**Hand-over after visit: cleaner for microscope specimen holders**

An electron microscopy centre needs a benchtop plasma cleaner for side-entry TEM specimen holders, with vacuum storage for the cleaned ones. Hydrocarbons carried in on the holder spoil their images. Two other centres have asked for the same.

**Use**
- One holder at a time, with its 3 mm specimen in place, clean within two minutes.
- Ions reaching the specimen stay below 20 eV.
- The operator can see the glow at the specimen.
- The idle chamber reaches 1e-6 mbar, free of oil vapour.
- At least four holders are stored under vacuum. Taking one out must not vent the others.
- Other makes of holder are also used. Changing over takes under 30 seconds, by hand, without tools.

**The holder (fixed)**
- Barrel 11.9 mm across, 70 mm long from its shoulder, with its own O-ring. The tip is 236 mm from the shoulder, and the handle stands out 100 mm.

**Place and supplies**
- The bench space is 700 mm wide, 700 mm deep and 600 mm high under a shelf. That includes rear fittings, but not the cord or a holder's handle in front.
- At most 75 kg with the storage, the limit of their lift trolley.
- A microscope stands next door: no more than a tenth of any pump's shaking may reach the bench.
- Mains 100, 120, 220 or 240 V, 50/60 Hz, at most 800 W.
- Bottled argon with 25% oxygen, 0.7 bar gauge, on 1/4 inch tube.
- IEC 61010-1 and CISPR 11.

**Business**
- 80 a year, at a build cost of about 15,000 euros.
- We are an ordinary instrument maker with our own assembly and test. Outside firms do castings, moulding, machining, sheet metal, glass, plating, painting, springs, rubber and circuit boards.

**Design reasoning**

## What the vacuum and the holder demand

The holder reaches 236 mm into the machine, so the chamber is a long tube. Air presses its two ends together with π/4 × 70² × 0.101 = 390 N. A hand-changed port of 50.8 mm is pressed home with 205 N, so it needs no clamp. The holder's seal drags with up to about 20 N, an estimate, and the storage must not slide when a holder is pulled out.

## Fitting a long tube under a shelf

| Question | Chosen | Rejected, and why |
|---|---|---|
| Chamber | lying, port in front | Upright: 591 mm from handle to rear block, on a base 25 high, makes 616. The shelf is at 600. |
| Arrangement | tower beside a low cabinet, storage on the cabinet | Stacked: cabinet 329 + chamber 208 + storage 164 = 701 mm. |
| Plasma | coil round a quartz tube | Electrodes inside: their sheath voltage drives ions well past 20 eV. |
| Backing pump | diaphragm, 120 W | Rotary vane: oil vapour. Scroll with a 300 W motor: 840 W in all. |
| Storage vacuum | pumped through the chamber's port | Own diaphragm pump: 7 kg more, leaving 1 kg of the limit, and a second pump to pay for. |
| Casing | folded sheet | Moulded: a tool at an assumed 40,000 euros puts 500 on each of the first 80 machines, and plastic still needs a metal coat to screen RF. |

The tower is 174 wide. A block at the tube's rear turns the flow down into a turbo pump, which hangs through the deck into the free space below.

## Keeping the quartz out of the load path

The quartz tube is 70 mm across at its ground ends and 334 long. It floats in two O-rings, with 0.5 mm of play at each end against PTFE cushions. Four steel tie rods hold the end plates apart and take up to 97 N each. Each 3.5 mm cord lies in a gap of 2.7 mm, a squeeze of 23%.

The antenna has 5.5 turns of 6 mm copper and ends 13 mm short of the specimen. Gas enters at the front, passes the coil and then the specimen. A terminating capacitor puts the antenna's middle at earth, which halves the voltage at its ends. Two motor-driven capacitors match the load, because an unlit tube and a lit one differ widely.

A bare aluminium shield surrounds the coil, 20 mm from the winding. Its feet are drawn to the deck every 50 mm. A fan blows 20 m³/h through it: 100 W / (1.2 × 1005 × 20/3600) = 15 K of warming.

The window lies above the tube's axis, so the view slopes down over the stored containers. The lowest sightline passes about 8 mm above the posts that hold the nearest one.

## Changing holders by hand

The holder slides into a turned port with a 15 degree lead-in. The port itself pulls out by a fingertip groove, and another make of holder gets another port. If the port sticks, unscrewing the collar pushes it out by its rim.

## Storage that stays put

Five containers each have their own screw valve and a sight glass over the specimen. A line from their manifold ends in a plug shaped like a holder's barrel, which fits the chamber's port.

The base is steel for its weight. The station weighs about 5.5 kg, so rubber pads with friction of 0.5 hold 27 N. That is enough once air has been let into the container through its valve and the idle line; vacuum would add 11 N to the seal's 20. Whoever forgets the air pulls with 31 N, 4 N more than the pads hold, and could drag the station off the cabinet. Two M5 screws in the cabinet's top therefore stand with their heads in slots of the base and stop it after 0.5 mm. The slots are open to the front: a holder going in pushes the station away from the screws, so its weight still counts: the same base in aluminium would save 2.5 kg and hold only 15 N, less than the seal's drag.

## Weight and shaking

The base plate is 6 mm aluminium, 4.9 kg. In steel of that thickness it would weigh 14.4 kg and take the machine past 75 kg.

The diaphragm pump, 7.3 kg, stands on four springs of 2.8 N/mm. It bounces at √(11,200/7.3)/2π = 6.2 Hz and runs at 25 Hz, so it passes on about 7% of its upright shaking.

## Pieces at eighty a year

Nothing here justifies a mould or a casting. Sheet is laser-cut and folded, with inside radii of one thickness. Most round pieces are turned from bar or tube.

| Pieces | Material | Process |
|---|---|---|
| Covers, hood, door, rear and service panels, station base | steel DC01, 1.5 to 2.5 | laser, fold, powder; covers and hood welded; earth points masked |
| Bulkhead, ribs, side rail | steel DC01 | laser, fold, zinc, so that joints conduct |
| Base plate | aluminium 5052 | laser, drill, tap, powder |
| Deck, shield, match can, brackets | aluminium 5052 | laser, fold, left bare as RF earth |
| Front flange, pumping block, glands, tie rods | stainless 304L | turn or mill; flange and block electropolished |
| Port, containers | aluminium 6061 | turn, ream, nickel plate against wear |
| Chamber stands, gas manifold | aluminium 6061 | mill |
| Chamber tube | quartz | cut, anneal, grind ends for the seals |
| Coils, straps | copper | wind or laser; silver plate |
| Motor couplings | PEEK hubs, acetal discs | turn, mill; they insulate the rotors |
| Bezel, key overlay | ABS, PET | rout; form hot over a plate |

Bought: both pumps, gauge, RF generator, capacitors, stepper motors, solenoid valves, 24 V supply, autotransformer, fans, switches, seals and hoses. The autotransformer lets one set of 230 V units serve every mains voltage.

## Order of assembly

1. Press nuts and studs into the sheets; weld and coat the covers.
2. Build side rail, ribs, bulkhead and panels on the base plate.
3. Fit gas line, generator and diaphragm pump.
4. On the bench, join the front flange, quartz, antenna, tie rods and rear block. Tighten the glands last, once the ends are in line.
5. Hang the matching network under the deck, set the chamber on top, add shield and turbo, and leak-test.
6. Lower this module into the tower and connect it.
7. Fit tower panel, cover, door, hood, collar and port; set the station on top.

## Check against the brief

| Target | Verdict |
|---|---|
| 700 × 700 × 600 | Met: 593 × 590 × 520, over screw heads and rear fittings |
| 75 kg | About 61 kg, 67 with the station; an estimate, to be weighed |
| 800 W, four voltages | Met by ratings: 660 W, 6.6 A at 100 V |
| Four holders stored separately | Met in number and separation: five, each with a valve. How long a shut one holds its vacuum has to be tested |
| Glow visible at the specimen | Partly missed: the specimen lies 7 mm inside the window's front edge, so it is seen only square-on from the left; from the front, only the glow behind it shows. The window and the shield's slots must move forward; how far has to be tried, as the coil's turns then cross the view |
| Gas connection | Met: 1/4 inch compression union |
| Changeover in 30 s without tools | No tool needed; to be timed once ports for other makes are drawn. Missed if venting counts: it comes first and takes at least 45 s (1.5 l at 2 l/min). A larger vent orifice must shorten this; its size has to be worked out from what the turbo stands |
| Clean in two minutes; ions below 20 eV | To be tested |
| 1e-6 mbar, no oil vapour | Both pumps are dry, but sliding seals carry a film of PFPE grease; to be tested |
| A tenth of pump shaking | Missed: 7% upright, but the pump rolls at about 15 Hz and passes on over half of that motion. Softer springs, set level with the pump's centre of mass so that it can't topple, must bring the roll below 25/√11 = 7.5 Hz; their stiffness and sag have to be worked out. The turbo is bolted to the chamber, with only the rubber feet below; to be tested |
| IEC 61010-1, CISPR 11 | To be tested |
| 15,000 euros | Not costed; the parts list must be priced before release. Served by the shared pumps, folded casing and absence of moulds |

Weak spots I accept:
- On softer springs the pump will sway more at each start.
- Containers can be pumped only while the chamber is idle.

Open points, not yet in the model that follows:
- Pump springs, window position, vent orifice and the pricing of the parts list: these hold up its release.
- The matching values are calculated and need proving on the first machine.
- The containers fit only the holder in the brief. The centre must say whether other makes are to be stored too; those would need containers of their own.

design.py (build123d, millimetres) builds the pieces and their assembly, and ends with product, the parts list, where each made piece names the folder of its shop programs. Its other words: bodies: what moves as one, the first standing still; joins: how the copies of a body hold; joints: a tree, each at 0 in the pose drawn; stops: copies that meet at the end of a range; followers: pushed along until they touch; cables: drawn only; order: each copy with the way it comes from, and how far; show: about six seconds of the product at work; beside: lies by the product; yearly: how many are made in a year; spec: the ratings, loads, sizes and flows of such a product; drives: what moves each axis; tools: tool points with their payload; harnesses: wires and cables with their ends, holds and runs, cut to length. Part 1 of 7:

FILE: design.py
"""Benchtop plasma cleaner for TEM specimen holders, with a five-place vacuum storage station on top."""

import functools
import math

from build123d import *


# The cabinet's datum is its left wall (x), its front wall (y) and the bench (z); its sheets share that origin.
LEFT, RIGHT, FRONT, BACK, DOWN, UP = (-1, 0, 0), (1, 0, 0), (0, -1, 0), (0, 1, 0), (0, 0, -1), (0, 0, 1)
PITCH = {2: 0.4, 2.5: 0.45, 3: 0.5, 4: 0.7, 5: 0.8, 6: 1, 8: 1.25}  # ISO coarse threads
CLEAR = {2: 2.4, 2.5: 2.9, 3: 3.4, 4: 4.5, 5: 5.5, 6: 6.6, 8: 9}  # clearance holes
SINK = {2.5: 5.6, 3: 6.72}  # ISO 10642 heads
CLINCH = {3: 4.2, 4: 5.4, 5: 6.4}  # holes for self-clinching nuts
G18, G18_PITCH = 9.73, 0.907  # ISO 228 G1/8
UNION_D = 11.11  # 7/16-20 UNF
EDGE, CORE_PITCHES = 0.5, 3  # chamfer on turned ends; how much deeper a core hole is than its thread
LEAD_IN_ANGLE = 15  # to the axis, of the cones that lead the holder in
LEAD_IN_RUN = 0.5 / math.tan(math.radians(LEAD_IN_ANGLE))  # length for 1 of diameter

# ---- Cabinet
WIDTH, DEPTH, HEIGHT = 590, 570, 520
SKIN, FRAME = 1.5, 2  # sheet of the covers and of the frame; inside radii are one thickness
SEAM, RELIEF, LIP = 0.5, 1.5, 18  # gap between covers, bend relief, screw flange
SLOT_TRAVEL, BEND_PLAY = 3, 0.8  # for setting a piece in its slots; over its screw, of a hole that a bend places
FOOT_D, FOOT_H, FOOT_SEAT = 29, 19, 4.2
FEET = [(x, y) for y in (53, 541) for x in (39, 561)]
BASE_T, BASE_X, BASE_BACK = 6, (20, 586), 568
FLOOR = FOOT_H + BASE_T
PLINTH_X, PLINTH_Y, PLINTH_Z = 18, 26, 46
COVER_W, CREASE_Z, TOP_Z, SLOPE = 484, 270, 329, 30
SLOPE_Y = (TOP_Z - CREASE_Z) / math.tan(math.radians(SLOPE))
NOTCH = 32.5  # length of slope that passes in front of the tower
DOOR_X, DOOR_W, DOOR_T, DOOR_TOP, DOOR_GAP, DOOR_LIP, DOOR_SOLE = SKIN + 1, 203, 2, 140.5, 1.2, 12, 22
DOOR_PUSH, DOOR_SWING = 1.2, 91  # degrees inward, which trips its latch, and outward
HINGE_T, HINGE_PIN, HINGE_LEAF, HINGE_KNUCKLES = 1.2, 3, 18, 9
HINGE_R = HINGE_PIN / 2 + HINGE_T
HINGE_Y, HINGE_Z = PLINTH_Y - HINGE_R, PLINTH_Z - HINGE_R
TOWER_Y, HOOD_X, HOOD_Z, EAVES_Z = 30, 416, 287, 498
EAVES_FLAT = 10  # straight between the eaves' bend and the rolled arch
HOOD_SCREW_Y, HOOD_SCREW_Z = (109, 323.5, 538), (362.5, 297)  # z: left, right
WINDOW_Y, WINDOW_Z, WINDOW_W, WINDOW_H = 306.5, 425.5, 127, 25
PANE_W, PANE_H, PANE_T, PANE_R, PANE_LAP = 150, 62, 2, 3, 2  # a frame clamps the pane and its mesh to the hood
PANE_STUDS, STUD_L, STUD_FLANGE, STUD_NECK = [(60 * i, 23 * j) for i in (-1, 0, 1) for j in (-1, 1)], 8, 4.5, 2  # ISO 13918 PT M3

# ---- Frame
RAIL_H, RAIL_W, FRONT_RAIL, SIDE_RAIL = 19, 22, (212, 396), (60, 532)
SCREW_ROW_Y = 36
BULKHEAD_X, BULKHEAD_TOP = HOOD_X + SKIN + SEAM, 372  # play for the welded hood, whose screws draw the bulkhead's free top over
BAY_X = BULKHEAD_X + FRAME  # the tower's side of the bulkhead
REAR_X, REAR_Y = BASE_X[0] + 1, DEPTH - 2 * SKIN  # left edge and inside of the rear panel
DECK_T, DECK_Z, DECK_SKIRT_Z, DECK_Y = 3, 312, 268, (34, 548)
UNDER_DECK = DECK_Z - DECK_T
RIB_X, RIB_Y, RIB_TAB = (426, 585), (TOWER_Y + SKIN, 516), 16
RIB_SCREW_X, RIB_TAB_X, RIB_HOLE_Y = (463, 505, 578), (434, 572), 10.5
SERVICE_X, SERVICE_TOP, SERVICE_FRONT, SERVICE_FOOT = (20.5, 200), 134, 4.5, 24
STIFFENER_Y, STIFFENER_H = (SLOPE_Y + 25, DEPTH - 25), 14  # the cover's lip beside the hood
RIB_FLANGE, RIB_OPENING_AT, RIB_OPENING = 20, (505, 162), (116, 234, 10)  # openings as width, height and corner radius
AIR_PASS_AT, AIR_PASS, HOSE_PASS_Z, HOSE_PASS = (114, 85), (124, 80, 8), 224, (96, 88, 8)  # in the bulkhead
LOUVRE_L, LOUVRE_W, LOUVRE_PITCH, LOUVRE_ROW = 45, 5, 10, 55
HOOD_LOUVRES, REAR_LOUVRES, REAR_LOUVRES_AT = (13, 2), (16, 4), (265, 187.5)  # columns and rows
HOOD_LOUVRES_Z = 437.5
FAN_SLOT_PITCH, FAN_SLOTS, CHAMBER_FAN_SLOTS = 8, (13, 57), (7, 28)  # count, and the radius that they fill

# ---- Control panel: x across, y up the slope, from the bezel's middle
PANEL_AT = (111.5, 58.5)
BEZEL_W, BEZEL_H, BEZEL_T, BEZEL_R, BEZEL_FLOOR = 205, 104, 5, 11, 2.5
BEZEL_EDGE, FACE_EDGE = 4, 2  # radii outside and inside the rim
FACE_W, FACE_H, FACE_R, OVERLAY_T = 186, 87, 4, 0.3
DISPLAY_AT, DISPLAY_W, DISPLAY_H, DISPLAY_R, FILTER_T, FILTER_LAP = (-39.5, 6), 89, 25.5, 2.5, 1.5, 2
LAMP_D, LAMP_HOLE, LAMPS = 5.5, 4, [(-66, -27.5), (-40.5, -17.5), (-15, -27.5), (-40.5, -37.5), (30.5, 23.5)]
KEY_W, KEY_H, KEY_RISE = 16, 9, 0.8
KEYS = [(45 + 17.5 * i, 23.5 - 12 * j) for j in range(4) for i in range(3)] + [(53.75 + 17.5 * i, -25) for i in range(2)]
KEYPAD_AT, KEYPAD_OPENING, LAMP_OPENING = (62.5, -1), (48, 60, 2), 8  # in the cover under the bezel
KEYPAD_WINDOW = (53, 60, 2.5)  # in the bezel, so that the film gives under a finger
PANEL_STUDS, PANEL_SPACER = [(x, y) for x in (-86, 14, 86) for y in (-37, 37)], 5
BOARD_T, BOARD_CORNER, BOARD_HOLE = 1.6, 2, 3.2
DIGITS, DIGIT_PITCH, RIBBON_AT = 4, 19, (24, -16)

# ---- Sockets of the control board as reference, place and nets from pin 1
HEADERS = {
    "supply": ("J1", (-80, -38), ["+24V_IN", "GND"]),
    "turbo": ("J2", (-80, -15), ["+24V_TURBO", "+24V_TURBO", "START", "STANDBY", "GND", "GND", "AT_SPEED", "GND"]),
    "deck": ("J3", (-80, 27.5), ["LOAD_A1", "LOAD_A2", "LOAD_B1", "LOAD_B2", "TUNE_A1", "TUNE_A2", "TUNE_B1", "TUNE_B2",
                               "+24V", "VENT", "COVER_SHUT", "ALL_SHUT", "+5V", "GLOW"]),
    "gauge": ("J4", (-68, 52), ["+24V", "GND", "PRESSURE", "GND", "GND"]),
    "rear": ("J5", (-45, 52), ["+24V", "COVER_SHUT", None, None, "+24V", "PUMP"]),
    "display": ("J6", (60, 50), ["+5V", "GND", "SCK", "GND", "MOSI", "KEYS", "LATCH", "SCAN", "+5V", "GND"]),
    "fan": ("J7", (-72, -52), ["+24V", "GND"]),
    "gas": ("J8", (-56, -52), ["+24V", "GAS", "+24V", "METERING"]),
    "generator": ("J9", (-22, -52), ["ENABLE", "ENABLE_RETURN", "SETPOINT", "FORWARD", "REFLECTED", "GND", "RF_FAULT", "GND", "GND"]),
    "service": ("J10", (50, -52), ["+5V", "GAS_TRIM", "GND", "+5V", "RF_TRIM", "GND", "GAS_TEST", "GND", "RF_TEST", "GND",
                                   "+24V", "GND", "PRESSURE", "+24V", "GND", "PUMP"]),
    "match": ("J12", (-20, 52), ["+5V", "GND", "MAGNITUDE", "PHASE", "LOAD_HOME", "TUNE_HOME", "GND"]),
}

# ---- Chamber
AXIS_X, AXIS_Z = (HOOD_X + WIDTH) / 2, 397
COLLAR_D, COLLAR_T, COLLAR_R, COLLAR_LIP, COLLAR_BORE, COLLAR_RELIEF_D = 91, 15.5, 9, 2, 55.6, 64.6  # seated, it stands 1.5 off the hood
NOSE_Y, NOSE_D, NOSE_PITCH, NOSE_THREAD = 15, 64, 1.5, 15.5
PORT_D, PORT_BORE, PORT_RIM_D, PORT_RIM_T, PORT_SEAT, PORT_LENGTH = 50.8, 50.9, 58, 8, 4, 145
PORT_LAND, PORT_SHOULDER_D, PORT_WAIST_D, PORT_LIP_T = 36, 55, 50, 2.5  # the land reaches past the centre of mass
PORT_SEAL_AT, PORT_GROOVE_D, PORT_GROOVE_W = 28, 53.85, 2.4  # squeezes a greased 1.8 cord by 15%
PORT_SLOT_AT, PORT_SLOT_W, PORT_SLOT_L, PORT_NOSE_D, PORT_TIP_D = 106, 5, 42, 19, 16
PORT_GUIDE_D = 12.5  # wider than the barrel's bore, so that the specimen meets no step on its way in
HANDLE_END, BARREL_D, BARREL_END, ROD_D, HOLDER_SEAL_AT, SPECIMEN_AT = -94, 12, 74, 6.4, 68, 235  # the holder, from the port's shoulder
GRIP_D, GRIP_R, BLANK_END, STOPPER_TIP, STOPPER_SEAL_AT = 19, 2, -36, 36, 30  # the blank plug, which takes the holder's place while the chamber is idle
PUMPING_END, PUMPING_BORE, PUMPING_STEP = -30, 6, -10  # the pumping port, through which the chamber empties the storage station
STAND_W, STAND_T, STAND_TOP, STAND_CORNER, FRONT_STAND_Y = 126, 10, 465, 8, 38
STAND_SIDE = [(STAND_W / 2, AXIS_Z - DECK_Z), (STAND_W / 2, AXIS_Z - STAND_TOP + STAND_CORNER + SEAM), (STAND_W / 2 - STAND_CORNER - SEAM, AXIS_Z - STAND_TOP)]
STAND_OUTLINE = STAND_SIDE + [(-x, y) for x, y in STAND_SIDE[::-1]]  # from the axis, y down
FLANGE_D, FLANGE_T, FLANGE_SCREW_R = 100, 28, 42
FLANGE_Y = FRONT_STAND_Y + STAND_T
NOSE_L, STAND_PLAY = FLANGE_Y - NOSE_Y, 0.2
QUARTZ_D, QUARTZ_WALL, QUARTZ_L, QUARTZ_PLAY = 70, 3, 334, 0.5
QUARTZ_BORE = QUARTZ_D - 2 * QUARTZ_WALL
QUARTZ_DRAWN, QUARTZ_LAND = 71, 26  # the drawn tube is ground to length, and to size at both ends for the seals
QUARTZ_TIP_D, QUARTZ_LEAD_IN = 68, 3  # its ends are smaller than the bore of a seal that lies in its room
SOCKET_D, SOCKET_DEPTH, CUSHION_D, CUSHION_T = 70.6, 14, 70.2, 1  # each seal lies on the land, 4 behind the lead-in
SEAL_ROOM_D, SEAL_ROOM_W, SEAL_LEAD_IN = 75.4, 4.3, 1.5  # squeezes a 3.5 cord by 23%
GLAND_T, GLAND_SPIGOT, GLAND_SCREW_R, GLAND_SCREW_COUNT = 6, 3, 44, 6
QUARTZ_Y = FLANGE_Y + FLANGE_T - SOCKET_DEPTH + CUSHION_T + QUARTZ_PLAY
BLOCK_Y = QUARTZ_Y + QUARTZ_L + QUARTZ_PLAY + CUSHION_T - SOCKET_DEPTH
BLOCK_W, BLOCK_H, BLOCK_FRONT, BLOCK_BACK, BLOCK_BORE, PUMP_BORE = 104, 100, 70, 55, 62, 68
TURBO_Y, REAR_STAND_Y = BLOCK_Y + BLOCK_FRONT, BLOCK_Y - STAND_T
TIE_D, TIE_AT, TIE_L = 10, 55, REAR_STAND_Y - FLANGE_Y
PUMP_BORE_DEPTH, CHAMBER_THREAD = (BLOCK_H + PUMP_BORE) / 2, 11
GAUGE_Y, VENT_Y = TURBO_Y - 15, TURBO_Y + 28
STAY_W, STAY_FOOT, STAY_TOP, TURBO_HOLE = 84, 26, 382, 130
ANTENNA_WIRE, ANTENNA_R, ANTENNA_PITCH, ANTENNA_TURNS, ANTENNA_Y, ANTENNA_LEAD = 6, 40, 12, 5.5, 168, 71
POST_D, POST_H, POST_STUD, POST_THREAD, POST_SHANK, POST_BORE, POST_SOCKET = 14, 18, 28, 11, 5, 6.1, 12
BUSH_D, BUSH_T, BUSH_HOLE, BUSH_SPIGOT, BUSH_BORE = 20, 8, 12, 1.4, 5.2
COMB_T, COMB_L, COMB_NOTCH_W, COMB_NOTCH_DEPTH, COMB_NOTCH_R = 10, 76, 7, 5, 2
COMB_H = AXIS_Z - DECK_Z - ANTENNA_R - ANTENNA_WIRE / 2 + COMB_NOTCH_DEPTH
COMB_NOTCHES = [ANTENNA_PITCH * (k - 2) for k in range(int(ANTENNA_TURNS))]
AIR_SLOT, AIR_PITCH, AIR_INLET_Y, AIR_OUTLETS = (60, 4, 1.9), 11, 108, 7  # a fan under the deck blows 20 m3/h through the shield, 15 K at 100 W
VIEW_SLOT, VIEW_SLOTS, VIEW_PITCH, VIEW_Z = (6, 50, 2.9), 15, 8, AXIS_Z + 18  # in the shield, behind the window
GLOW_Y, GLOW_THREAD, GLOW_PITCH, GLOW_H = 150, 8, 0.75, 12
THERMOSTAT_Y, THERMOSTAT_HOLES, THERMOSTAT_FOOT = 124, 24, 0.7
BOND_PITCH = 50  # between the fasteners of an RF seam
SHIELD_FOOT, SHIELD_STUDS_APART, SHIELD_STUD_Y, SHIELD_STUD_COUNT = 13, 142, 65, 7

# ---- Standard vacuum faces
RING_WEB = 3.9  # centring rings, face to face
ISO63_D, ISO63_RECESS, ISO63_DEPTH, ISO63_BOLTS = 95, 70, 4.5, 110  # ISO-K 63
KF16_D, KF16_RECESS, KF16_DEPTH, KF16_RIM, KF16_TUBE, KF16_BORE, KF16_BOLTS = 30, 17.2, 2.5, 3, 20, 16, 38.1  # KF16
KF_TAPER, KF16_LEG, WALL_CLAMP_T = math.tan(math.radians(15)), 40, 9.5
TURBO_H, BACKING_REACH, BACKING_DROP, ROW_PITCH, BLADE_LEAN = 160, 76, 109, 13, 40
ROTOR_ROWS, DRAG_DISCS = [18 + ROW_PITCH * k for k in range(5)], [86 + 8 * k for k in range(4)]
TURBO_HUB, TURBO_SHAFT, TURBO_SHAFT_END, DRAG_D, DRAG_T, DRAG_CHANNEL = 27, 10, 140, 67, 2, 2

# ---- Matching network under the deck
CAP_X, CAP_BACK, CAP_W, CAP_H, CAP_END = (AXIS_X - 34, AXIS_X + 34), 320, 44, 48, 8
CAP_LENGTHS, CAP_ROTOR_RADII = (70, 140), (19, 20)  # load, tune
LOAD_PLATES, TUNE_PLATES = (30, 1.75, 0.5), (26, 4.6, 0.5)  # the rotor's count, pitch and thickness
CAP_HUB_D, CAP_HUB_GAP, CAP_ROD_D, CAP_ROD_AT = 9, 2, 5, 18
CAP_Z, STRAP_Z, STRAP_T, STRAP_W = UNDER_DECK - CAP_H / 2, UNDER_DECK - CAP_H, 1, 12
CAP_SHAFT, MOTOR_SHAFT, COUPLING_D, COUPLING_L, COUPLING_Y = 6, 5, 18, 24, 323
HUB_L, TONGUE_W, TONGUE_H, TONGUE_SLOT, DISC_FLOAT = 8, 3.95, 2.5, 4, 0.25  # Oldham couplings, which take 1 of offset and insulate the rotors
DISC_T = COUPLING_L - 2 * (HUB_L + DISC_FLOAT)
MAGNET_D, MAGNET_T, MAGNET_R, MAGNET_HOLE = 3, 2, 6, 3.1  # in each motor's hub, for its home switch
STEPPER_PILOT, STEPPER_HOLES, JACK_HOLE, MATCH_PLUG_OPENING = 22, 23, 9.7, (25, 12, 2)  # NEMA 11; BNC bulkhead jack
MOTOR_PLATE_SIZE, MOTOR_PLATE_HOLES, MOTOR_SHAFT_HOLE = (116, 34, 2), 106, 8
BRACKET_Y, BRACKET_LIP, CAN_Y, CAN_W, CAN_Z, CAN_LIP = 359, 24, 145, 122, 208, 14
CAN_BACK, CAN_HOLE_AT, CAN_STUD_Y, CAN_STUD_COUNT = BRACKET_Y - FRAME, 8, 190, 4
CAN_TAB_W, CAN_TABS_APART, CAN_SCREW_Z = 24, 91, (230, 280)  # the front wall's tabs lie on either side of the chamber fan
COIL_WIRE, COIL_R, COIL_PITCH, COIL_TURNS, COIL_LEAD, COIL_Y = 3, 15, 6, 5.5, 23, 316  # keeps the tune capacitor within its range, as shield and plasma lower the antenna's inductance
SHUNT_PITCH, SHUNT_TURNS, SHUNT_Y = 8, 2.5, 275  # 0.2 uH ahead of load capacitor and padder, which then match from the unlit antenna's 0.2 ohms up to 9
COIL_HOLE = COIL_WIRE + 0.15  # in the straps, for solder
TERMINATOR_AT = (AXIS_X - ANTENNA_R, 205)  # half the antenna's reactance, so that its middle is at earth and each end swings 0.75 kV
EARTH_PILLAR_AT, EARTH_PILLAR_D, EARTH_PILLAR_THREAD = (487, 238), 12, 9
PADDER_AT, JACK_X, JACK_Z, JACK_PIN, JACK_PIN_L = (AXIS_X, 283), 454, STRAP_Z - STRAP_T - 1, 2, 24
MATCH_Z, MATCH_SIZE, MATCH_STANDOFF = 270, (114, 64), 8  # the detector's board, on the motor bracket
MATCH_HOLES = [(52 * i, 26 * j) for i in (-1, 1) for j in (-1, 1)]
MATCH_SHAFTS, MATCH_SHAFT_HOLE = [(x - AXIS_X, CAP_Z - MATCH_Z) for x in CAP_X], 6.5
MATCH_SOCKET, MATCH_FEED, MATCH_FEED_HOLE = (0, CAP_Z - MATCH_Z), (JACK_X - AXIS_X, JACK_Z - MATCH_Z), 2.2
TOROID_D, TOROID_BORE, TOROID_H, TOROID_LEADS = 11, 5, 4.5, [(7.5, -2), (7.5, 2)]

# ---- Gas
GAS_TUBE, GAS_WALL, GAS_BEND, GAS_Y = 6.35, 0.9, 19, 58
RISER_L, RISER_HOLE, RISER_UNION_L, RISER_UNION_GAP = 100, 18, 41, 10  # the union lies in the open below the deck, whose hole passes the riser's nut
GAS_BLOCK, GAS_BLOCK_L, GAS_BLOCK_Y = 40, 50, 170
SEAT_D, SEAT_DEPTH, SEAT_THREAD, SEAT_SIDE, ORIFICE, VALVE_LIFT = 14, 10, 6.5, 8.5, 1.8, 1  # M14 x 1 solenoid seat
LAND_D, LAND_H, TIP_D, TIP_T, TIP_PRESS = 2.6, 0.5, 4.5, 1, 0.12  # a raised land round the orifice, which sinks into the plunger's FKM tip
METERING_ORIFICE, METERING_SEAT, METERING_GLAND = 0.8, 8.5, 0.75  # the proportional valve has its own lapped seat, the narrowest place of the gas line
NEEDLE_TAPER, NEEDLE_PLAY = 1 / 80, 0.004  # the gap round its needle grows from 2 to 8 microns over the lift: 0.5 to 35 sccm, 20 sccm at 0.8
SEAT_FLOOR = SEAT_DEPTH + LAND_H
NEEDLE_SEAT_L = SEAT_FLOOR - METERING_GLAND - METERING_SEAT
GAS_OFFSET, ORIFICE_L = GAS_BLOCK / 2 - SEAT_SIDE, GAS_BLOCK / 2 + 2
FITTING_STOP, FITTING_SEAT_R, UNION_STOP = 9, 48.5, 7  # tube's end from the seat; flat on the flange
FITTING_SPOT, FITTING_THREAD, GAS_WAY, GAS_WAY_L, GAS_JET, GAS_JET_L = 17, 7.5, 2.5, 22, 3, 25
GAS_FILTER_L, GAS_FILTER_FLATS, GAS_FILTER_GAP = 75, 19, 44.5  # keeps dust from the valves; the gap lies between the two tubes

# ---- Units in the cabinet
PUMP_AT, MOUNT_H, PUMP_FOOT_T, MOUNT_WASHER_T, PUMP_WASHER_T = (318, 398), 35, 3, 0.7, 1.6
MOUNT_D, MOUNT_WALL, MOUNT_CUP_H, MOUNT_MOUTH, MOUNT_POST_D, MOUNT_THREAD = 30, 1.5, 30, 20, 12, 6
SPRING_WIRE, SPRING_D, SPRING_TURNS, SPRING_L, SPRING_FREE = 1.5, 16, 5.5, 20, 26.5  # 2.8 N/mm each: the pump bounces at 6 Hz and runs at 25
PUMP_FEET, PUMP_AXIS_Z, PUMP_INLET = [(x, y) for x in (-62, 62) for y in (-160, 100)], 70, (-22, -75, 140)
PUMP_OUTLET, EXHAUST_AT, EXHAUST_D, EXHAUST_NECK = (25, -103, 165), (372, 210), 16, 10  # M16 x 1.5 in the rear panel
HOSE_D, HOSE_BORE, NOZZLE_NECK, NOZZLE_L, NOZZLE_BORE, HOSE_TURN_X = 16, 10, 25, 47, 8, 262
GENERATOR_AT, GENERATOR_SIZE, GENERATOR_HOLES = (141, 235), (170, 260, 130), (184, 220)
TRANSFORMER_AT, TRANSFORMER_D, TRANSFORMER_H, POTTING_H = (120, 475), 135, 62, 52
SUPPLY_AT, SUPPLY_HOLES = (340, 105), (150, 50)  # y, z on the bulkhead
CONTROL_AT, CONTROL_SIZE, CONTROL_STANDOFF = (150, 200), (180, 120), 12
CONTROL_HOLES = [(85 * i, 55 * j) for i in (-1, 0, 1) for j in (-1, 0, 1) if j or i < 0]
GROMMETS = {"coax": (200, 50), "gas": (200, 100), "turbo": (280, 186), "deck": (378, 238), "supply": (492, 112), "mains": (492, 65)}
GROMMET_HOLE, GROMMET_WALL, DECK_GROMMET_HOLE, DECK_GROMMET_AT = 25, 3, 20, (442, 401)
FAN_AT, FAN_T = (AXIS_X, 205), 25  # x, z on the rear panel
FAN_W, FAN_HOLES, FAN_HUB, FAN_BLADE = 120, 105, 42, [(18, 48, 22), (53, 28, 34)]  # a blade as radius, lean and chord of root and tip
CHAMBER_FAN_W, CHAMBER_FAN_HOLES, CHAMBER_FAN_HUB, CHAMBER_FAN_BLADE = 60, 50, 31, [(12.5, 48, 18), (25, 28, 20)]
AIR_FILTER_W, AIR_FILTER_T, AIR_FILTER_FOOT, AIR_FILTER_GRID, MAT_D = 124, 10, 3, 2, 116
INLET_AT, FILTER_AT, SELECTOR_AT, COVER_SWITCH_X = (60, 150), (60, 220), (60, 285), 320
INLET_OPENING, INLET_HOLES, LINE_FILTER_HOLES, SELECTOR_HOLE, UNION_HOLE = (27.5, 47.5, 2), 40, 62, 20.2, 11.5
RELAY_AT, RELAY_HOLES, TERMINALS_AT, TERMINALS_HOLES = (152, 255), 47.6, (152, 135), 48
EARTH_AT, BOND_Z = [(40, 108), (103, 185), (385, 130)], (110, 150, 340)  # studs of inlet, loads and frame; tabs of cover, tower panel and hood
BULKHEAD_STUDS_AT = [(525, 160), (47, 255)]  # y, z: from the rear panel, to the cover
COVER_TAB_X, SIDE_TAB_Y, DECK_STUD_AT, TAB_TIE_AT = 375, 465, (572, 500), 80  # a tie in line with each tab takes its lead's pull
LUG_T, LOCK_WASHER_T, EARTH_NUT_T, GUARD_WIRE = 0.8, 0.5, 3.2, 1.6
TOGGLE_THROW, ROCKER_THROW = 25, 18
SWITCH_REACH = 15.1  # from an interlock's middle to its seated cover; it switches at 15.9 and bottoms at 14.2
SWITCH_PLATE_X, SWITCH_PLATE_Y, SWITCH_PLATE_T, SWITCH_SLOTS = (-27, 27), (-18, 10), 4, [(x, -10) for x in (-20, 20)]
ROLLER_NOTCH = (14, 23, 2)  # about the front edge of the cover's seat
METERS, POTS, TOGGLES = [(58, 104), (58, 70)], [(115, 98), (160, 98)], [(115, 66), (160, 66)]
METER_OPENING, POT_HOLE, POT_TAB_AT, POT_TAB_HOLE, TOGGLE_HOLE = (45, 22.2, 0.5), 7.3, 7.8, 3, 6.2

# ---- Push latch of the door
CATCH_X, CATCH_L, CATCH_D, CATCH_ROD, CATCH_OUT = 110, 54, 13, 6.5, 2.5
CATCH_FOOT_L, CATCH_FOOT_W, CATCH_FOOT_T, CATCH_FOOT_AT, CATCH_HOLES, CATCH_SLOT = 16, 34, 2.5, 9, 24, (7, 3.5)
STRIKE_D, STRIKE_T = 12, 1  # stuck to the door, where the magnet would wear the powder
CATCH_PUSH, CATCH_THROW = 1.8, 14  # the plunger's way in to trip, and out with the door

# ---- Interlock switches
INTERLOCK_L, INTERLOCK_H, INTERLOCK_T, INTERLOCK_HOLE = 27.8, 15.9, 10.3, 3.1  # V3 microswitch
INTERLOCK_HOLES, INTERLOCK_PIVOT = [(11.1 * i, -5.15 * i) for i in (-1, 1)], (-11.5, 8.2)
INTERLOCK_LEVER, INTERLOCK_RISE, INTERLOCK_ROLLER, INTERLOCK_LIFT = 25, 3.6, 4.8, 6.9  # roller's axis along and over the lever, its diameter, slope at rest
INTERLOCK_PLUNGER, INTERLOCK_TAB = (6.3, 10.85), (0.5, 4.8, 9)
INTERLOCK_PRESSED = math.degrees(math.asin((SWITCH_REACH - INTERLOCK_PIVOT[1] - INTERLOCK_ROLLER / 2) / math.hypot(INTERLOCK_LEVER, INTERLOCK_RISE))
                                 - math.atan(INTERLOCK_RISE / INTERLOCK_LEVER))  # lever's slope under its cover

# ---- Terminals of the bought units in their own coordinates, tabs by their tips
C14_PINS = [(-7, -2), (7, -2), (0, 2)]
INLET_MOUTH = Pos(0, -13.5, 3)
INLET_TABS = [(*p, -32) for p in ((7, 17.5), (-7, 17.5), (0, -11.5))]  # L, N, earth
FILTER_TABS = [(*p, 39) for p in ((-7, -14), (7, -14), (-7, 14), (7, 14), (18, 0))]  # L and N of line and load, earth
SELECTOR_TABS = [(*p, -29) for p in ((0, 0), (0, 7), (-7, 0), (0, -7), (7, 0))]  # common, then by rising voltage
POLE_PITCH, POLE_TIERS, TERMINALS_L = 12, (6, 15), 30
RELAY_TERMINALS, RELAY_TERMINAL_H = (48.6, 25.4), 14
SUPPLY_TERMINALS = [(99, -49.75 + 9.5 * k, 17) for k in range(9)]  # L, N, earth, three minus, three plus
SOLENOID_TABS = [(x, 24, 25) for x in (-5, 5)]
SWITCH_TABS = [((x, y, INTERLOCK_T / 2), way) for x, y, way in ((-9, -15.95, FRONT), (21.9, -1.5, RIGHT), (21.9, 4.5, RIGHT))]  # common, make, break
THERMOSTAT_TABS = [(x, 0, 20) for x in (-6, 6)]
POT_TABS, TOGGLE_TABS = [(x, -16, -2.5) for x in (-5, 0, 5)], [(x, 0, -13.9) for x in (-4.7, 0)]
METER_PITCH, JACK_L, TAB_T, EARTH_TAB_L, EARTH_TAB_RISE = 5, 14, 0.8, 14, 4
TIE_MOUNT_W, TIE_MOUNT_H = 19, 4.6
CLIP_W, CLIP_L, CLIP_T, CLIP_GAP, CLIP_TONGUE = 18, 14, 3, 1, 1.2  # for the display's ribbon
MAINS_PLUG_AT, MAINS_PLUG_D, MAINS_PLUG_GRIP, MAINS_PLUG_L, CORD_D, CORD_L = (170, 592), 39.5, 38, 62, 6.3, 1000
CEE_NOSE, CEE_DEPTH, CEE_PIN, CEE_PIN_L, CEE_PINS_APART, CEE_EARTH_AT, CEE_EARTH_W = 36.8, 17.5, 4.8, 19, 19, 15.2, 9  # CEE 7/7

# ---- Storage station
STATION_X, STATION_Y, STATION_Z, STATION_T, STATION_ANGLE, STATION_SOLE, PAD_H = 207.5, (112, 520), 358, 2.5, 60, 29, 2
STATION_TOP_W = 379
STATION_STOP_AT, STATION_STOP_SLOT = 6, (10.75, 10)  # two screw heads behind the base's front edge; depth and width of their slots
TUBE_X, TUBE_Z, TUBE_D, MOUTH_Y, TUBE_L = (35, 95, 155, 215, 325), 410, 19, 172, 248  # long enough for the holder to go in up to its shoulder
MOUTH_D, MOUTH_L, FUNNEL_D, FUNNEL_L, LEAD_IN_D = 22, 14, 18, 3, 15  # the first four have a collar with a funnel
MOUTH_DEPTH, MOUTH_STEP, TUBE_BORE = BARREL_END - PORT_SEAT + 2, 0.8, 11  # the reamed bore takes the holder's whole barrel
SIGHT_AT, SIGHT_W, SIGHT_L = 227, 7, 18
SUPPORT_W, SUPPORT_T, SUPPORT_Y, SUPPORT_SCREWS, SUPPORT_THREAD = 23, 8, (299, 385), 14, 13
SUPPORT_BORE = 19.05  # 3/4 inch reamer, for 19 bar
GLASS_D, GLASS_BORE, GLASS_L, FACE_SEAL = 14, 11, 30, 1.15  # a 1.5 cord squeezed by 23%
SLIDING_SEAL, FINE = 1.25, 1  # a 1.5 cord squeezed by 17%; the pitch of fine threads
GLASS_ROOM, SPIGOT_D, SPIGOT_L = 14.25, 14.2, 10  # the valve's spigot slides in behind the glass
LOCK_D, LOCK_L, LOCK_TIP, LOCK_AT = 2.5, 3, 0.65, 4  # a cone-point screw in a dimple holds it, with its barb in line with the sight slot
VALVE_L, VALVE_R, VALVE_SEAT, VALVE_BORE, VALVE_THREAD, BARB_AT = 32, 2.5, 3, 2.8, 15, 7
STEM_D, STEM_THREAD, STEM_PITCH, STEM_SEAL_AT, KNOB_D, KNOB_L = 6, 8, 0.75, 12, 13, 9
STEM_SHOULDER, STEM_TURNS, STOP_D, STOP_SEAT_R, STOP_SINK = 24, 2, 2.5, 7, 5  # a screw behind its thread stops the open stem
SEAT_RING_NECK, SEAT_RING_CORD, SEAT_RING_BEAD = 2.1, 1.5, 2.6  # a bead keeps the seat ring on the stem
MANIFOLD_X, MANIFOLD_Y, MANIFOLD_Z, MANIFOLD_BORE, MANIFOLD_SUPPORT_X = (43, 372), 478, 380.5, 9, (87, 316)
MANIFOLD_L = MANIFOLD_X[1] - MANIFOLD_X[0]
PLUG_D, PLUG_L, PLUG_HEAD, PLUG_SLOT, PLUG_SEAL_D, PLUG_NECK = 10, 11, 5, 2, 13.8, 1.5  # M10 x 1
PLUG_SINK_D, PLUG_SINK = PLUG_D + 0.2, PLUG_NECK + 0.5  # room for the plug's plain neck
SPOT_R, SPOT_D, BARB_HEX, BARB_THREAD, BARB_TAP, BARB_BORE = 8.3, 10, 3, 4.5, 6, 2.8  # M5 ports and their barbs
LOOP_D, LOOP_BORE, LOOP_TOP, HOSE_OFFSET = 9.5, 4.8, 493, 28
BANJO_X, BANJO_D, BANJO_H, BANJO_TAIL = 288, 11.5, 18, (0, 7, 6)
LINE_BEND, LINE_X, LINE_Y = 30, (45, 372), (310, 556)  # the station's pumping line lies in a loop under its base
STOWED_X, STOWED_Y = (130, 275), (548, 530)  # pumping port and blank plug lie behind the station

# ---- Turned profiles as (diameter, z), each from the end that the tool enters; grooves as (diameter, from z, to z)
PORT_WAIST = (PORT_WAIST_D, PORT_LIP_T - PORT_RIM_T, -COLLAR_LIP)  # for the fingertips, behind the rim
PORT_OUTSIDE = [(PORT_TIP_D, PORT_LENGTH), (PORT_NOSE_D, 120), (PORT_NOSE_D, 82.5), (32, 76), (32, PORT_LAND + 3), (PORT_D - 1.6, PORT_LAND + 3),
                (PORT_D, PORT_LAND), (PORT_D, 0), (PORT_SHOULDER_D, 0), (PORT_SHOULDER_D, PORT_WAIST[1]), (PORT_RIM_D, PORT_WAIST[1])]
PORT_RIM = [(PORT_RIM_D - 2 * EDGE, -PORT_RIM_T), (PORT_RIM_D, EDGE - PORT_RIM_T)]
PLAIN_LEAD_IN = [(LEAD_IN_D, 0), (BARREL_D, (LEAD_IN_D - BARREL_D) * LEAD_IN_RUN)]
COLLARED_LEAD_IN = [(FUNNEL_D, 0), *[(d, FUNNEL_L + z) for d, z in PLAIN_LEAD_IN]]
PORT_FUNNEL = [(47, -PORT_RIM_T), (22, PORT_SEAT), *[(d, PORT_SEAT + z) for d, z in COLLARED_LEAD_IN]]
PORT_GUIDE = [(BARREL_D, BARREL_END + 2), (PORT_GUIDE_D, BARREL_END + 2), (PORT_GUIDE_D, PORT_LENGTH)]
HOLDER_BARREL, STOPPER_BARREL = [[(BARREL_D - 1.1, z), (BARREL_D - 0.1, z - 1), (BARREL_D - 0.1, PORT_SEAT)] for z in (BARREL_END, STOPPER_TIP)]
HOLDER_GROOVE, STOPPER_GROOVE = [(BARREL_D - 2 * SLIDING_SEAL, z - 1, z + 1) for z in (HOLDER_SEAL_AT, STOPPER_SEAL_AT)]
GRIP_SHOULDER = [(GRIP_D - 2 * EDGE, PORT_SEAT), (GRIP_D, PORT_SEAT - EDGE)]
PUMPING_WAY = [(PUMPING_BORE, STOPPER_TIP), (PUMPING_BORE, PUMPING_STEP), (5 - PITCH[5], PUMPING_STEP - 0.35), (5 - PITCH[5], PUMPING_END)]
FLANGE_NOSE = [(NOSE_D - 2, 0), (NOSE_D, 1), (NOSE_D, NOSE_L), (FLANGE_D - 2 * EDGE, NOSE_L), (FLANGE_D, NOSE_L + EDGE)]
FLANGE_RIM = [(FLANGE_D - 2 * EDGE, NOSE_L + FLANGE_T), (FLANGE_D, NOSE_L + FLANGE_T - EDGE)]
FLANGE_BORE = [(PORT_BORE + 1.2, 0), (PORT_BORE, 1.5), (PORT_BORE, NOSE_L + FLANGE_T - SOCKET_DEPTH)]
NOSE_RELIEF = (NOSE_D - 2.4, NOSE_THREAD, NOSE_THREAD + 2 * NOSE_PITCH)
PORT_GROOVE = (PORT_GROOVE_D, PORT_SEAL_AT - PORT_GROOVE_W / 2, PORT_SEAL_AT + PORT_GROOVE_W / 2)
SOCKET = [(SEAL_ROOM_D + 2 * SEAL_LEAD_IN * math.tan(math.radians(30)), 0), (SEAL_ROOM_D, -SEAL_LEAD_IN), (SEAL_ROOM_D, -GLAND_SPIGOT - SEAL_ROOM_W),
          (SOCKET_D, -GLAND_SPIGOT - SEAL_ROOM_W), (SOCKET_D, -SOCKET_DEPTH)]
FLANGE_SOCKET = [(d, NOSE_L + FLANGE_T + z) for d, z in SOCKET]
GLAND_OUTSIDE = [(SEAL_ROOM_D - 0.7, -GLAND_SPIGOT), (SEAL_ROOM_D - 0.1, 0.3 - GLAND_SPIGOT), (SEAL_ROOM_D - 0.1, 0), (FLANGE_D - 2 * EDGE, 0), (FLANGE_D, EDGE)]
GLAND_RIM = [(FLANGE_D - 2 * EDGE, GLAND_T), (FLANGE_D, GLAND_T - EDGE)]
GLAND_BORE = [(SOCKET_D + 1.5, GLAND_T), (SOCKET_D, GLAND_T - 2), (SOCKET_D, -GLAND_SPIGOT)]
KF16_BACK = [(KF16_TUBE, KF16_RIM + KF_TAPER * (KF16_D - KF16_TUBE) / 2), (KF16_D, KF16_RIM)]
BARBS = [(HOSE_BORE - 0.4, NOZZLE_L - NOZZLE_NECK), *[(d, NOZZLE_L - NOZZLE_NECK - 5 * k) for k in (1, 2, 3) for d in (HOSE_BORE + 1, HOSE_BORE)]]
POST_FOOT = [(4 - 2 * EDGE, -POST_STUD), (4, EDGE - POST_STUD), (4, POST_THREAD - POST_STUD), (POST_SHANK, POST_THREAD - POST_STUD + EDGE), (POST_SHANK, 0),
             (POST_D, 0)]
POST_TOP = [(POST_D - 4 * EDGE, POST_H), (POST_D, POST_H - 2 * EDGE)]
BUSH_OUTSIDE = [(BUSH_HOLE - 0.2, -BUSH_SPIGOT), (BUSH_HOLE - 0.2, 0), (BUSH_D, 0)]
BUSH_TOP = [(BUSH_D - 2 * EDGE, BUSH_T), (BUSH_D, BUSH_T - EDGE)]
COLLARED_MOUTH = [(MOUTH_D - 2, 0), (MOUTH_D, 1), (MOUTH_D, MOUTH_L), (TUBE_D, MOUTH_L + 6)]
PLAIN_MOUTH = [(TUBE_D - 2 * EDGE, 0), (TUBE_D, EDGE)]
MOUTH_BORE = [(BARREL_D, MOUTH_DEPTH), (TUBE_BORE, MOUTH_DEPTH + MOUTH_STEP)]
TUBE_END = [(TUBE_D - 2 * EDGE, TUBE_L), (TUBE_D, TUBE_L - EDGE)]
GLASS_SEAT = TUBE_L - SPIGOT_L - GLASS_L - 2 * FACE_SEAL
VALVE_SPIGOT = [(SPIGOT_D - 0.4, -SPIGOT_L), (SPIGOT_D, 0.2 - SPIGOT_L), (SPIGOT_D, 0), (TUBE_D - 2 * EDGE, 0), (TUBE_D, EDGE)]
VALVE_LEAD_IN = [(STEM_THREAD - STEM_PITCH, VALVE_L - VALVE_THREAD - 1.2), (STEM_D, VALVE_L - VALVE_THREAD - 1.6)]
STEM_DISC, STEM_LAND, STEM_START = VALVE_SEAT + FACE_SEAL, STEM_D - 0.1, VALVE_L - VALVE_THREAD + 1
SEAT_GROOVE = (SEAT_RING_NECK, STEM_DISC - SEAT_RING_CORD, STEM_DISC)
STEM_TIP = SEAT_GROOVE[1] - EDGE
STEM_OUTSIDE = [(SEAT_RING_BEAD - 0.4, STEM_TIP), (SEAT_RING_BEAD, STEM_TIP + 0.2), (SEAT_RING_BEAD, STEM_DISC),
                (5.2, STEM_DISC), (5.2, STEM_SEAL_AT - 2.5), (STEM_LAND, STEM_SEAL_AT - 1.9),
                (STEM_LAND, STEM_START), (STEM_THREAD - 2 * EDGE, STEM_START), (STEM_THREAD, STEM_START + EDGE), (STEM_THREAD, VALVE_L),
                (KNOB_D - 2 * EDGE, VALVE_L), (KNOB_D, VALVE_L + EDGE)]
STEM_KNOB = [(KNOB_D - 2, VALVE_L + KNOB_L), (KNOB_D, VALVE_L + KNOB_L - 1)]
STEM_NECK = (4, VALVE_SEAT + 2.5, STEM_SEAL_AT - 2.5)
STEM_GROOVE = (STEM_D - 2 * FACE_SEAL, STEM_SEAL_AT - 1, STEM_SEAL_AT + 1)
STEM_RELIEF = (STEM_D - 0.5, STEM_SHOULDER, VALVE_L)
PLUG_SHANK = [(PLUG_D - 1.2, -PLUG_L), (PLUG_D, 0.6 - PLUG_L), (PLUG_D, 0), (TUBE_D - 2 * EDGE, 0), (TUBE_D, EDGE)]
PLUG_TOP = [(TUBE_D - 2, PLUG_HEAD), (TUBE_D, PLUG_HEAD - 1)]
PLUG_RELIEF = (PLUG_D - 1.6, -PLUG_NECK - 2 * FINE, -PLUG_NECK)


# ======== Places. A seat is the place of a fastener: it lies under the head, and its z points out of the work.

def at(point, way=UP, across=None):
    return Plane(point, across or (BACK if way[0] else RIGHT), way).location


def sunk(seats, depth):
    return [seat * Pos(0, 0, -depth) for seat in seats]


def behind(seats, grip):
    """The places of nuts on the far side of the work."""
    return [seat * Pos(0, 0, -grip) * Rot(180, 0, 0) for seat in seats]


def within(origin, seats):
    """The seats in the coordinates of a piece that stands at origin."""
    return [origin.inverse() * seat for seat in seats]


def circle(place, radius, count, start=0):
    return [place * Rot(0, 0, start + 360 * k / count) * Pos(radius, 0, 0) for k in range(count)]


def corners(place, width, height):
    return [place * Pos(i * width / 2, j * height / 2, 0) for i in (-1, 1) for j in (-1, 1)]


def pair(place, apart):
    return [place * Pos(i * apart / 2, 0, 0) for i in (-1, 1)]


def spread(count, pitch):
    """Evenly spaced offsets about a middle."""
    return [pitch * (k - (count - 1) / 2) for k in range(count)]


def on_axis(y, way=BACK):
    return at((AXIS_X, y, AXIS_Z), way)


def under_base(points):
    return [at((x, y, FOOT_H), DOWN) for x, y in points]


def on_rear(x, z):
    return at((x, REAR_Y + SKIN, z), BACK, LEFT)


def in_rear(x, z, across=RIGHT):
    return at((x, REAR_Y, z), FRONT, across)


def on_service(x, z):
    return at((x, PLINTH_Y, z), FRONT)


HOME = Location()
SLOPE_FACE = Pos(0, 0, CREASE_Z) * Rot(SLOPE, 0, 0)
PANEL = SLOPE_FACE * Pos(*PANEL_AT)
HINGE = Pos(PLINTH_X, HINGE_Y, HINGE_Z)
WINDOW = at((HOOD_X + SKIN, WINDOW_Y, WINDOW_Z), RIGHT)
WINDOW_STUDS = [WINDOW * Pos(*p) for p in PANE_STUDS]
RIBS = [Pos(0, y, 0) for y in RIB_Y]

PORT = on_axis(NOSE_Y)
BLOCK = Pos(AXIS_X, TURBO_Y, AXIS_Z)
SOCKETS = [on_axis(FLANGE_Y + FLANGE_T), on_axis(BLOCK_Y, FRONT)]  # the faces that the quartz enters
PUMP_FACE = at((AXIS_X, TURBO_Y, AXIS_Z - BLOCK_H / 2), DOWN, LEFT)
TURBO = PUMP_FACE * Pos(0, 0, RING_WEB)
CLAWS = circle(PUMP_FACE, ISO63_D / 2, 4, 45)
BACKING_FACE = TURBO * at((BACKING_REACH, 0, BACKING_DROP), RIGHT, UP)
NOZZLE = BACKING_FACE * Pos(0, 0, RING_WEB)
GAUGE_PORT = Pos(AXIS_X, GAUGE_Y, AXIS_Z + BLOCK_H / 2)
GAUGE_FACE = GAUGE_PORT * at((0, -KF16_LEG, RING_WEB + KF16_LEG), FRONT)
KF_JOINTS = sunk([GAUGE_PORT, GAUGE_FACE, BACKING_FACE], -RING_WEB / 2)
VENT_FILTER = BLOCK * at((0, BLOCK_BACK, BLOCK_H / 2 - SEAT_SIDE), BACK)
STAY = Pos(AXIS_X, TURBO_Y + BLOCK_BACK, DECK_Z)

GAS_MANIFOLD = Pos(AXIS_X - GAS_OFFSET, GAS_BLOCK_Y, FLOOR + GAS_BLOCK / 2)
SOLENOIDS = [GAS_MANIFOLD * Pos(0, 0, GAS_BLOCK / 2), GAS_MANIFOLD * at((GAS_BLOCK / 2, 0, 0), RIGHT, BACK),
             at((AXIS_X, VENT_Y, AXIS_Z + BLOCK_H / 2), UP, BACK)]  # shut-off, metering, vent
FITTINGS = [GAS_MANIFOLD * at((0, GAS_BLOCK_L / 2, GAS_OFFSET), BACK), GAS_MANIFOLD * at((GAS_OFFSET, -GAS_BLOCK_L / 2, 0), FRONT),
            at((AXIS_X, GAS_Y, AXIS_Z - FITTING_SEAT_R), DOWN)]  # manifold in, manifold out, chamber
RISER = FITTINGS[2] * Pos(0, 0, FITTING_STOP)
RISER_UNION = RISER * Pos(0, 0, RISER_L + RISER_UNION_GAP / 2)
UNION = on_rear(FITTINGS[0].position.X, FITTINGS[0].position.Z)
INLET_RUN = (UNION.position.Y - UNION_STOP - GAS_FILTER_GAP - FITTINGS[0].position.Y - FITTING_STOP) / 2
INLET_TUBES = [FITTINGS[0] * Pos(0, 0, FITTING_STOP + k * (INLET_RUN + GAS_FILTER_GAP)) for k in (1, 0)]  # before and behind the filter
GAS_FILTER = INLET_TUBES[0] * Pos(0, 0, -GAS_FILTER_GAP / 2)
FEED_RUN, FEED_RISE = FITTINGS[1].position.Y - FITTING_STOP - GAS_Y, RISER_UNION.position.Z - RISER_UNION_GAP / 2 - FITTINGS[1].position.Z

ANTENNA_L = ANTENNA_PITCH * ANTENNA_TURNS
POSTS = [(AXIS_X - ANTENNA_R, ANTENNA_Y + ANTENNA_L), (AXIS_X + ANTENNA_R, ANTENNA_Y)]  # return, feed
POST_SEATS = [at((*post, DECK_Z + BUSH_T), UP, way) for post, way in zip(POSTS, (LEFT, RIGHT))]
BUSHES = [place for post in POSTS for place in (at((*post, DECK_Z)), at((*post, UNDER_DECK), DOWN))]
PILLAR_ENDS, HANGER_ENDS = [[at((0, 0, 0), DOWN), Pos(0, 0, length)] for length in (CAP_H - BUSH_T, CAP_H)]  # under a bush, under the deck

COMB = Pos(AXIS_X, ANTENNA_Y + ANTENNA_L / 2, DECK_Z)
CAPACITORS = [at((x, CAP_BACK - length, CAP_Z), BACK) for x, length in zip(CAP_X, CAP_LENGTHS)]  # load, tune
CAP_ENDS = [[place * Pos(0, 0, z) for z in (CAP_END / 2, length - CAP_END / 2)] for place, length in zip(CAPACITORS, CAP_LENGTHS)]
ROTOR_HUBS = [at((x, COUPLING_Y, CAP_Z), BACK) for x in CAP_X]
MOTOR_HUBS = [at((x, COUPLING_Y + COUPLING_L, CAP_Z), FRONT, UP) for x in CAP_X]
MOTOR_PLATE = at((AXIS_X, BRACKET_Y + FRAME, CAP_Z), FRONT)
STEPPERS = [MOTOR_PLATE * Pos(x - AXIS_X, 0, 0) for x in CAP_X]
WIPERS = [(x, CAP_BACK - length + CAP_END / 2) for x, length in zip(CAP_X, CAP_LENGTHS)]
STATORS = [(x, CAP_BACK - CAP_END / 2) for x in CAP_X]
MATCH_FEET = WIPERS + STATORS + [PADDER_AT, TERMINATOR_AT, EARTH_PILLAR_AT]  # each hangs from the deck and carries a strap
COIL_L = COIL_PITCH * COIL_TURNS
COIL = at((AXIS_X - COIL_L / 2, COIL_Y, STRAP_Z - COIL_LEAD), RIGHT, FRONT)
COIL_ENDS = [(AXIS_X - COIL_L / 2, COIL_Y - COIL_R), (AXIS_X + COIL_L / 2, COIL_Y + COIL_R)]
SHUNT_COIL = at((CAP_X[0], SHUNT_Y, STRAP_Z - COIL_LEAD), BACK)
SHUNT_ENDS = [(CAP_X[0] - COIL_R, SHUNT_Y + SHUNT_PITCH * SHUNT_TURNS), (CAP_X[0] + COIL_R, SHUNT_Y)]  # from the jack, to the capacitors
JACK, JACK_TIP = at((JACK_X, BRACKET_Y, JACK_Z), BACK), (JACK_X, BRACKET_Y - JACK_PIN_L)
MATCH_BOARD = at((AXIS_X, BRACKET_Y - MATCH_STANDOFF, MATCH_Z), FRONT)
GLOW_SENSOR, THERMOSTAT = Pos(AXIS_X, GLOW_Y, STAND_TOP), at((AXIS_X, THERMOSTAT_Y, STAND_TOP + SKIN), UP, FRONT)

PUMP = Pos(*PUMP_AT, FLOOR + MOUNT_H)
PUMP_MOTOR = PUMP * at((0, 0, PUMP_AXIS_Z), BACK)
MOUNTS = [PUMP * Pos(x, y, -MOUNT_H) for x, y in PUMP_FEET]
EXHAUST = on_rear(*EXHAUST_AT)
HOSE_ENDS = [NOZZLE * Pos(0, 0, NOZZLE_NECK), PUMP * at(PUMP_INLET, LEFT), PUMP * at(PUMP_OUTLET, BACK), *behind([EXHAUST], EXHAUST_NECK)]
GENERATOR, TRANSFORMER = Pos(*GENERATOR_AT, FLOOR), Pos(*TRANSFORMER_AT, FLOOR)
RELAY, TERMINALS = in_rear(*RELAY_AT, UP), in_rear(*TERMINALS_AT)
SUPPLY = at((BAY_X, *SUPPLY_AT), RIGHT)
CONTROL_BOARD = at((BAY_X - CONTROL_STANDOFF, *CONTROL_AT), LEFT, FRONT)
DISPLAY_BOARD = PANEL * Pos(0, 0, -SKIN - PANEL_SPACER - BOARD_T)
FAN, CHAMBER_FAN = on_rear(*FAN_AT) * Pos(0, 0, -SKIN - FAN_T), at((AXIS_X, AIR_INLET_Y, UNDER_DECK), DOWN, BACK)  # their outlets
INLET, SELECTOR, LINE_FILTER = on_rear(*INLET_AT), on_rear(*SELECTOR_AT), in_rear(*FILTER_AT)
MAINS_PLUG = at((*MAINS_PLUG_AT, MAINS_PLUG_D / 2), RIGHT)
INTERLOCKS = [at((COVER_SWITCH_X, REAR_Y - SWITCH_PLATE_T, TOP_Z - SKIN - SWITCH_REACH), FRONT),
              at((AXIS_X, TOWER_Y + SKIN + SWITCH_REACH, STAND_TOP + SKIN + SWITCH_PLATE_T), UP, LEFT)]  # cover, hood
INTERLOCK_HINGE = Pos(*INTERLOCK_PIVOT, INTERLOCK_T / 2)
INTERLOCK_LEVERS = [place * INTERLOCK_HINGE * Rot(0, 0, INTERLOCK_PRESSED - INTERLOCK_LIFT) * INTERLOCK_HINGE.inverse() for place in INTERLOCKS]
CATCH = at((CATCH_X, DOOR_T + STRIKE_T + CATCH_OUT, SERVICE_TOP - SKIN), DOWN, FRONT)
CATCH_TIP = CATCH * at((CATCH_OUT, 0, CATCH_D / 2), RIGHT)
POT_SEATS = sunk([on_service(*p) for p in POTS], SKIN)
TOGGLE_SEATS = sunk([on_service(*p) for p in TOGGLES], SKIN)
KNOBS = sunk(POT_SEATS, -7.5)
LEVERS = [seat * Pos(0, 0, 6.9) * Rot(0, -TOGGLE_THROW / 2, 0) for seat in TOGGLE_SEATS]
ROCKER = INLET * Pos(0, 14, 2) * Rot(0, -ROCKER_THROW / 2, 0)
GROMMET_SEATS, DECK_GROMMET = [at((BAY_X, y, z), RIGHT) for y, z in GROMMETS.values()], Pos(*DECK_GROMMET_AT, DECK_Z)
EARTH_TABS = [at((COVER_TAB_X, SKIN, BOND_Z[0]), BACK, LEFT), *[at((WIDTH - SKIN, SIDE_TAB_Y, z), LEFT, FRONT) for z in BOND_Z[1:]]]
RIBBON_CLIPS = {"Bulkhead-1": at((BULKHEAD_X, CONTROL_AT[0] - HEADERS["display"][1][0], HOOD_Z - 9), LEFT, UP),
                "Cover top-1": PANEL * at((165, RIBBON_AT[1], -SKIN), DOWN)}
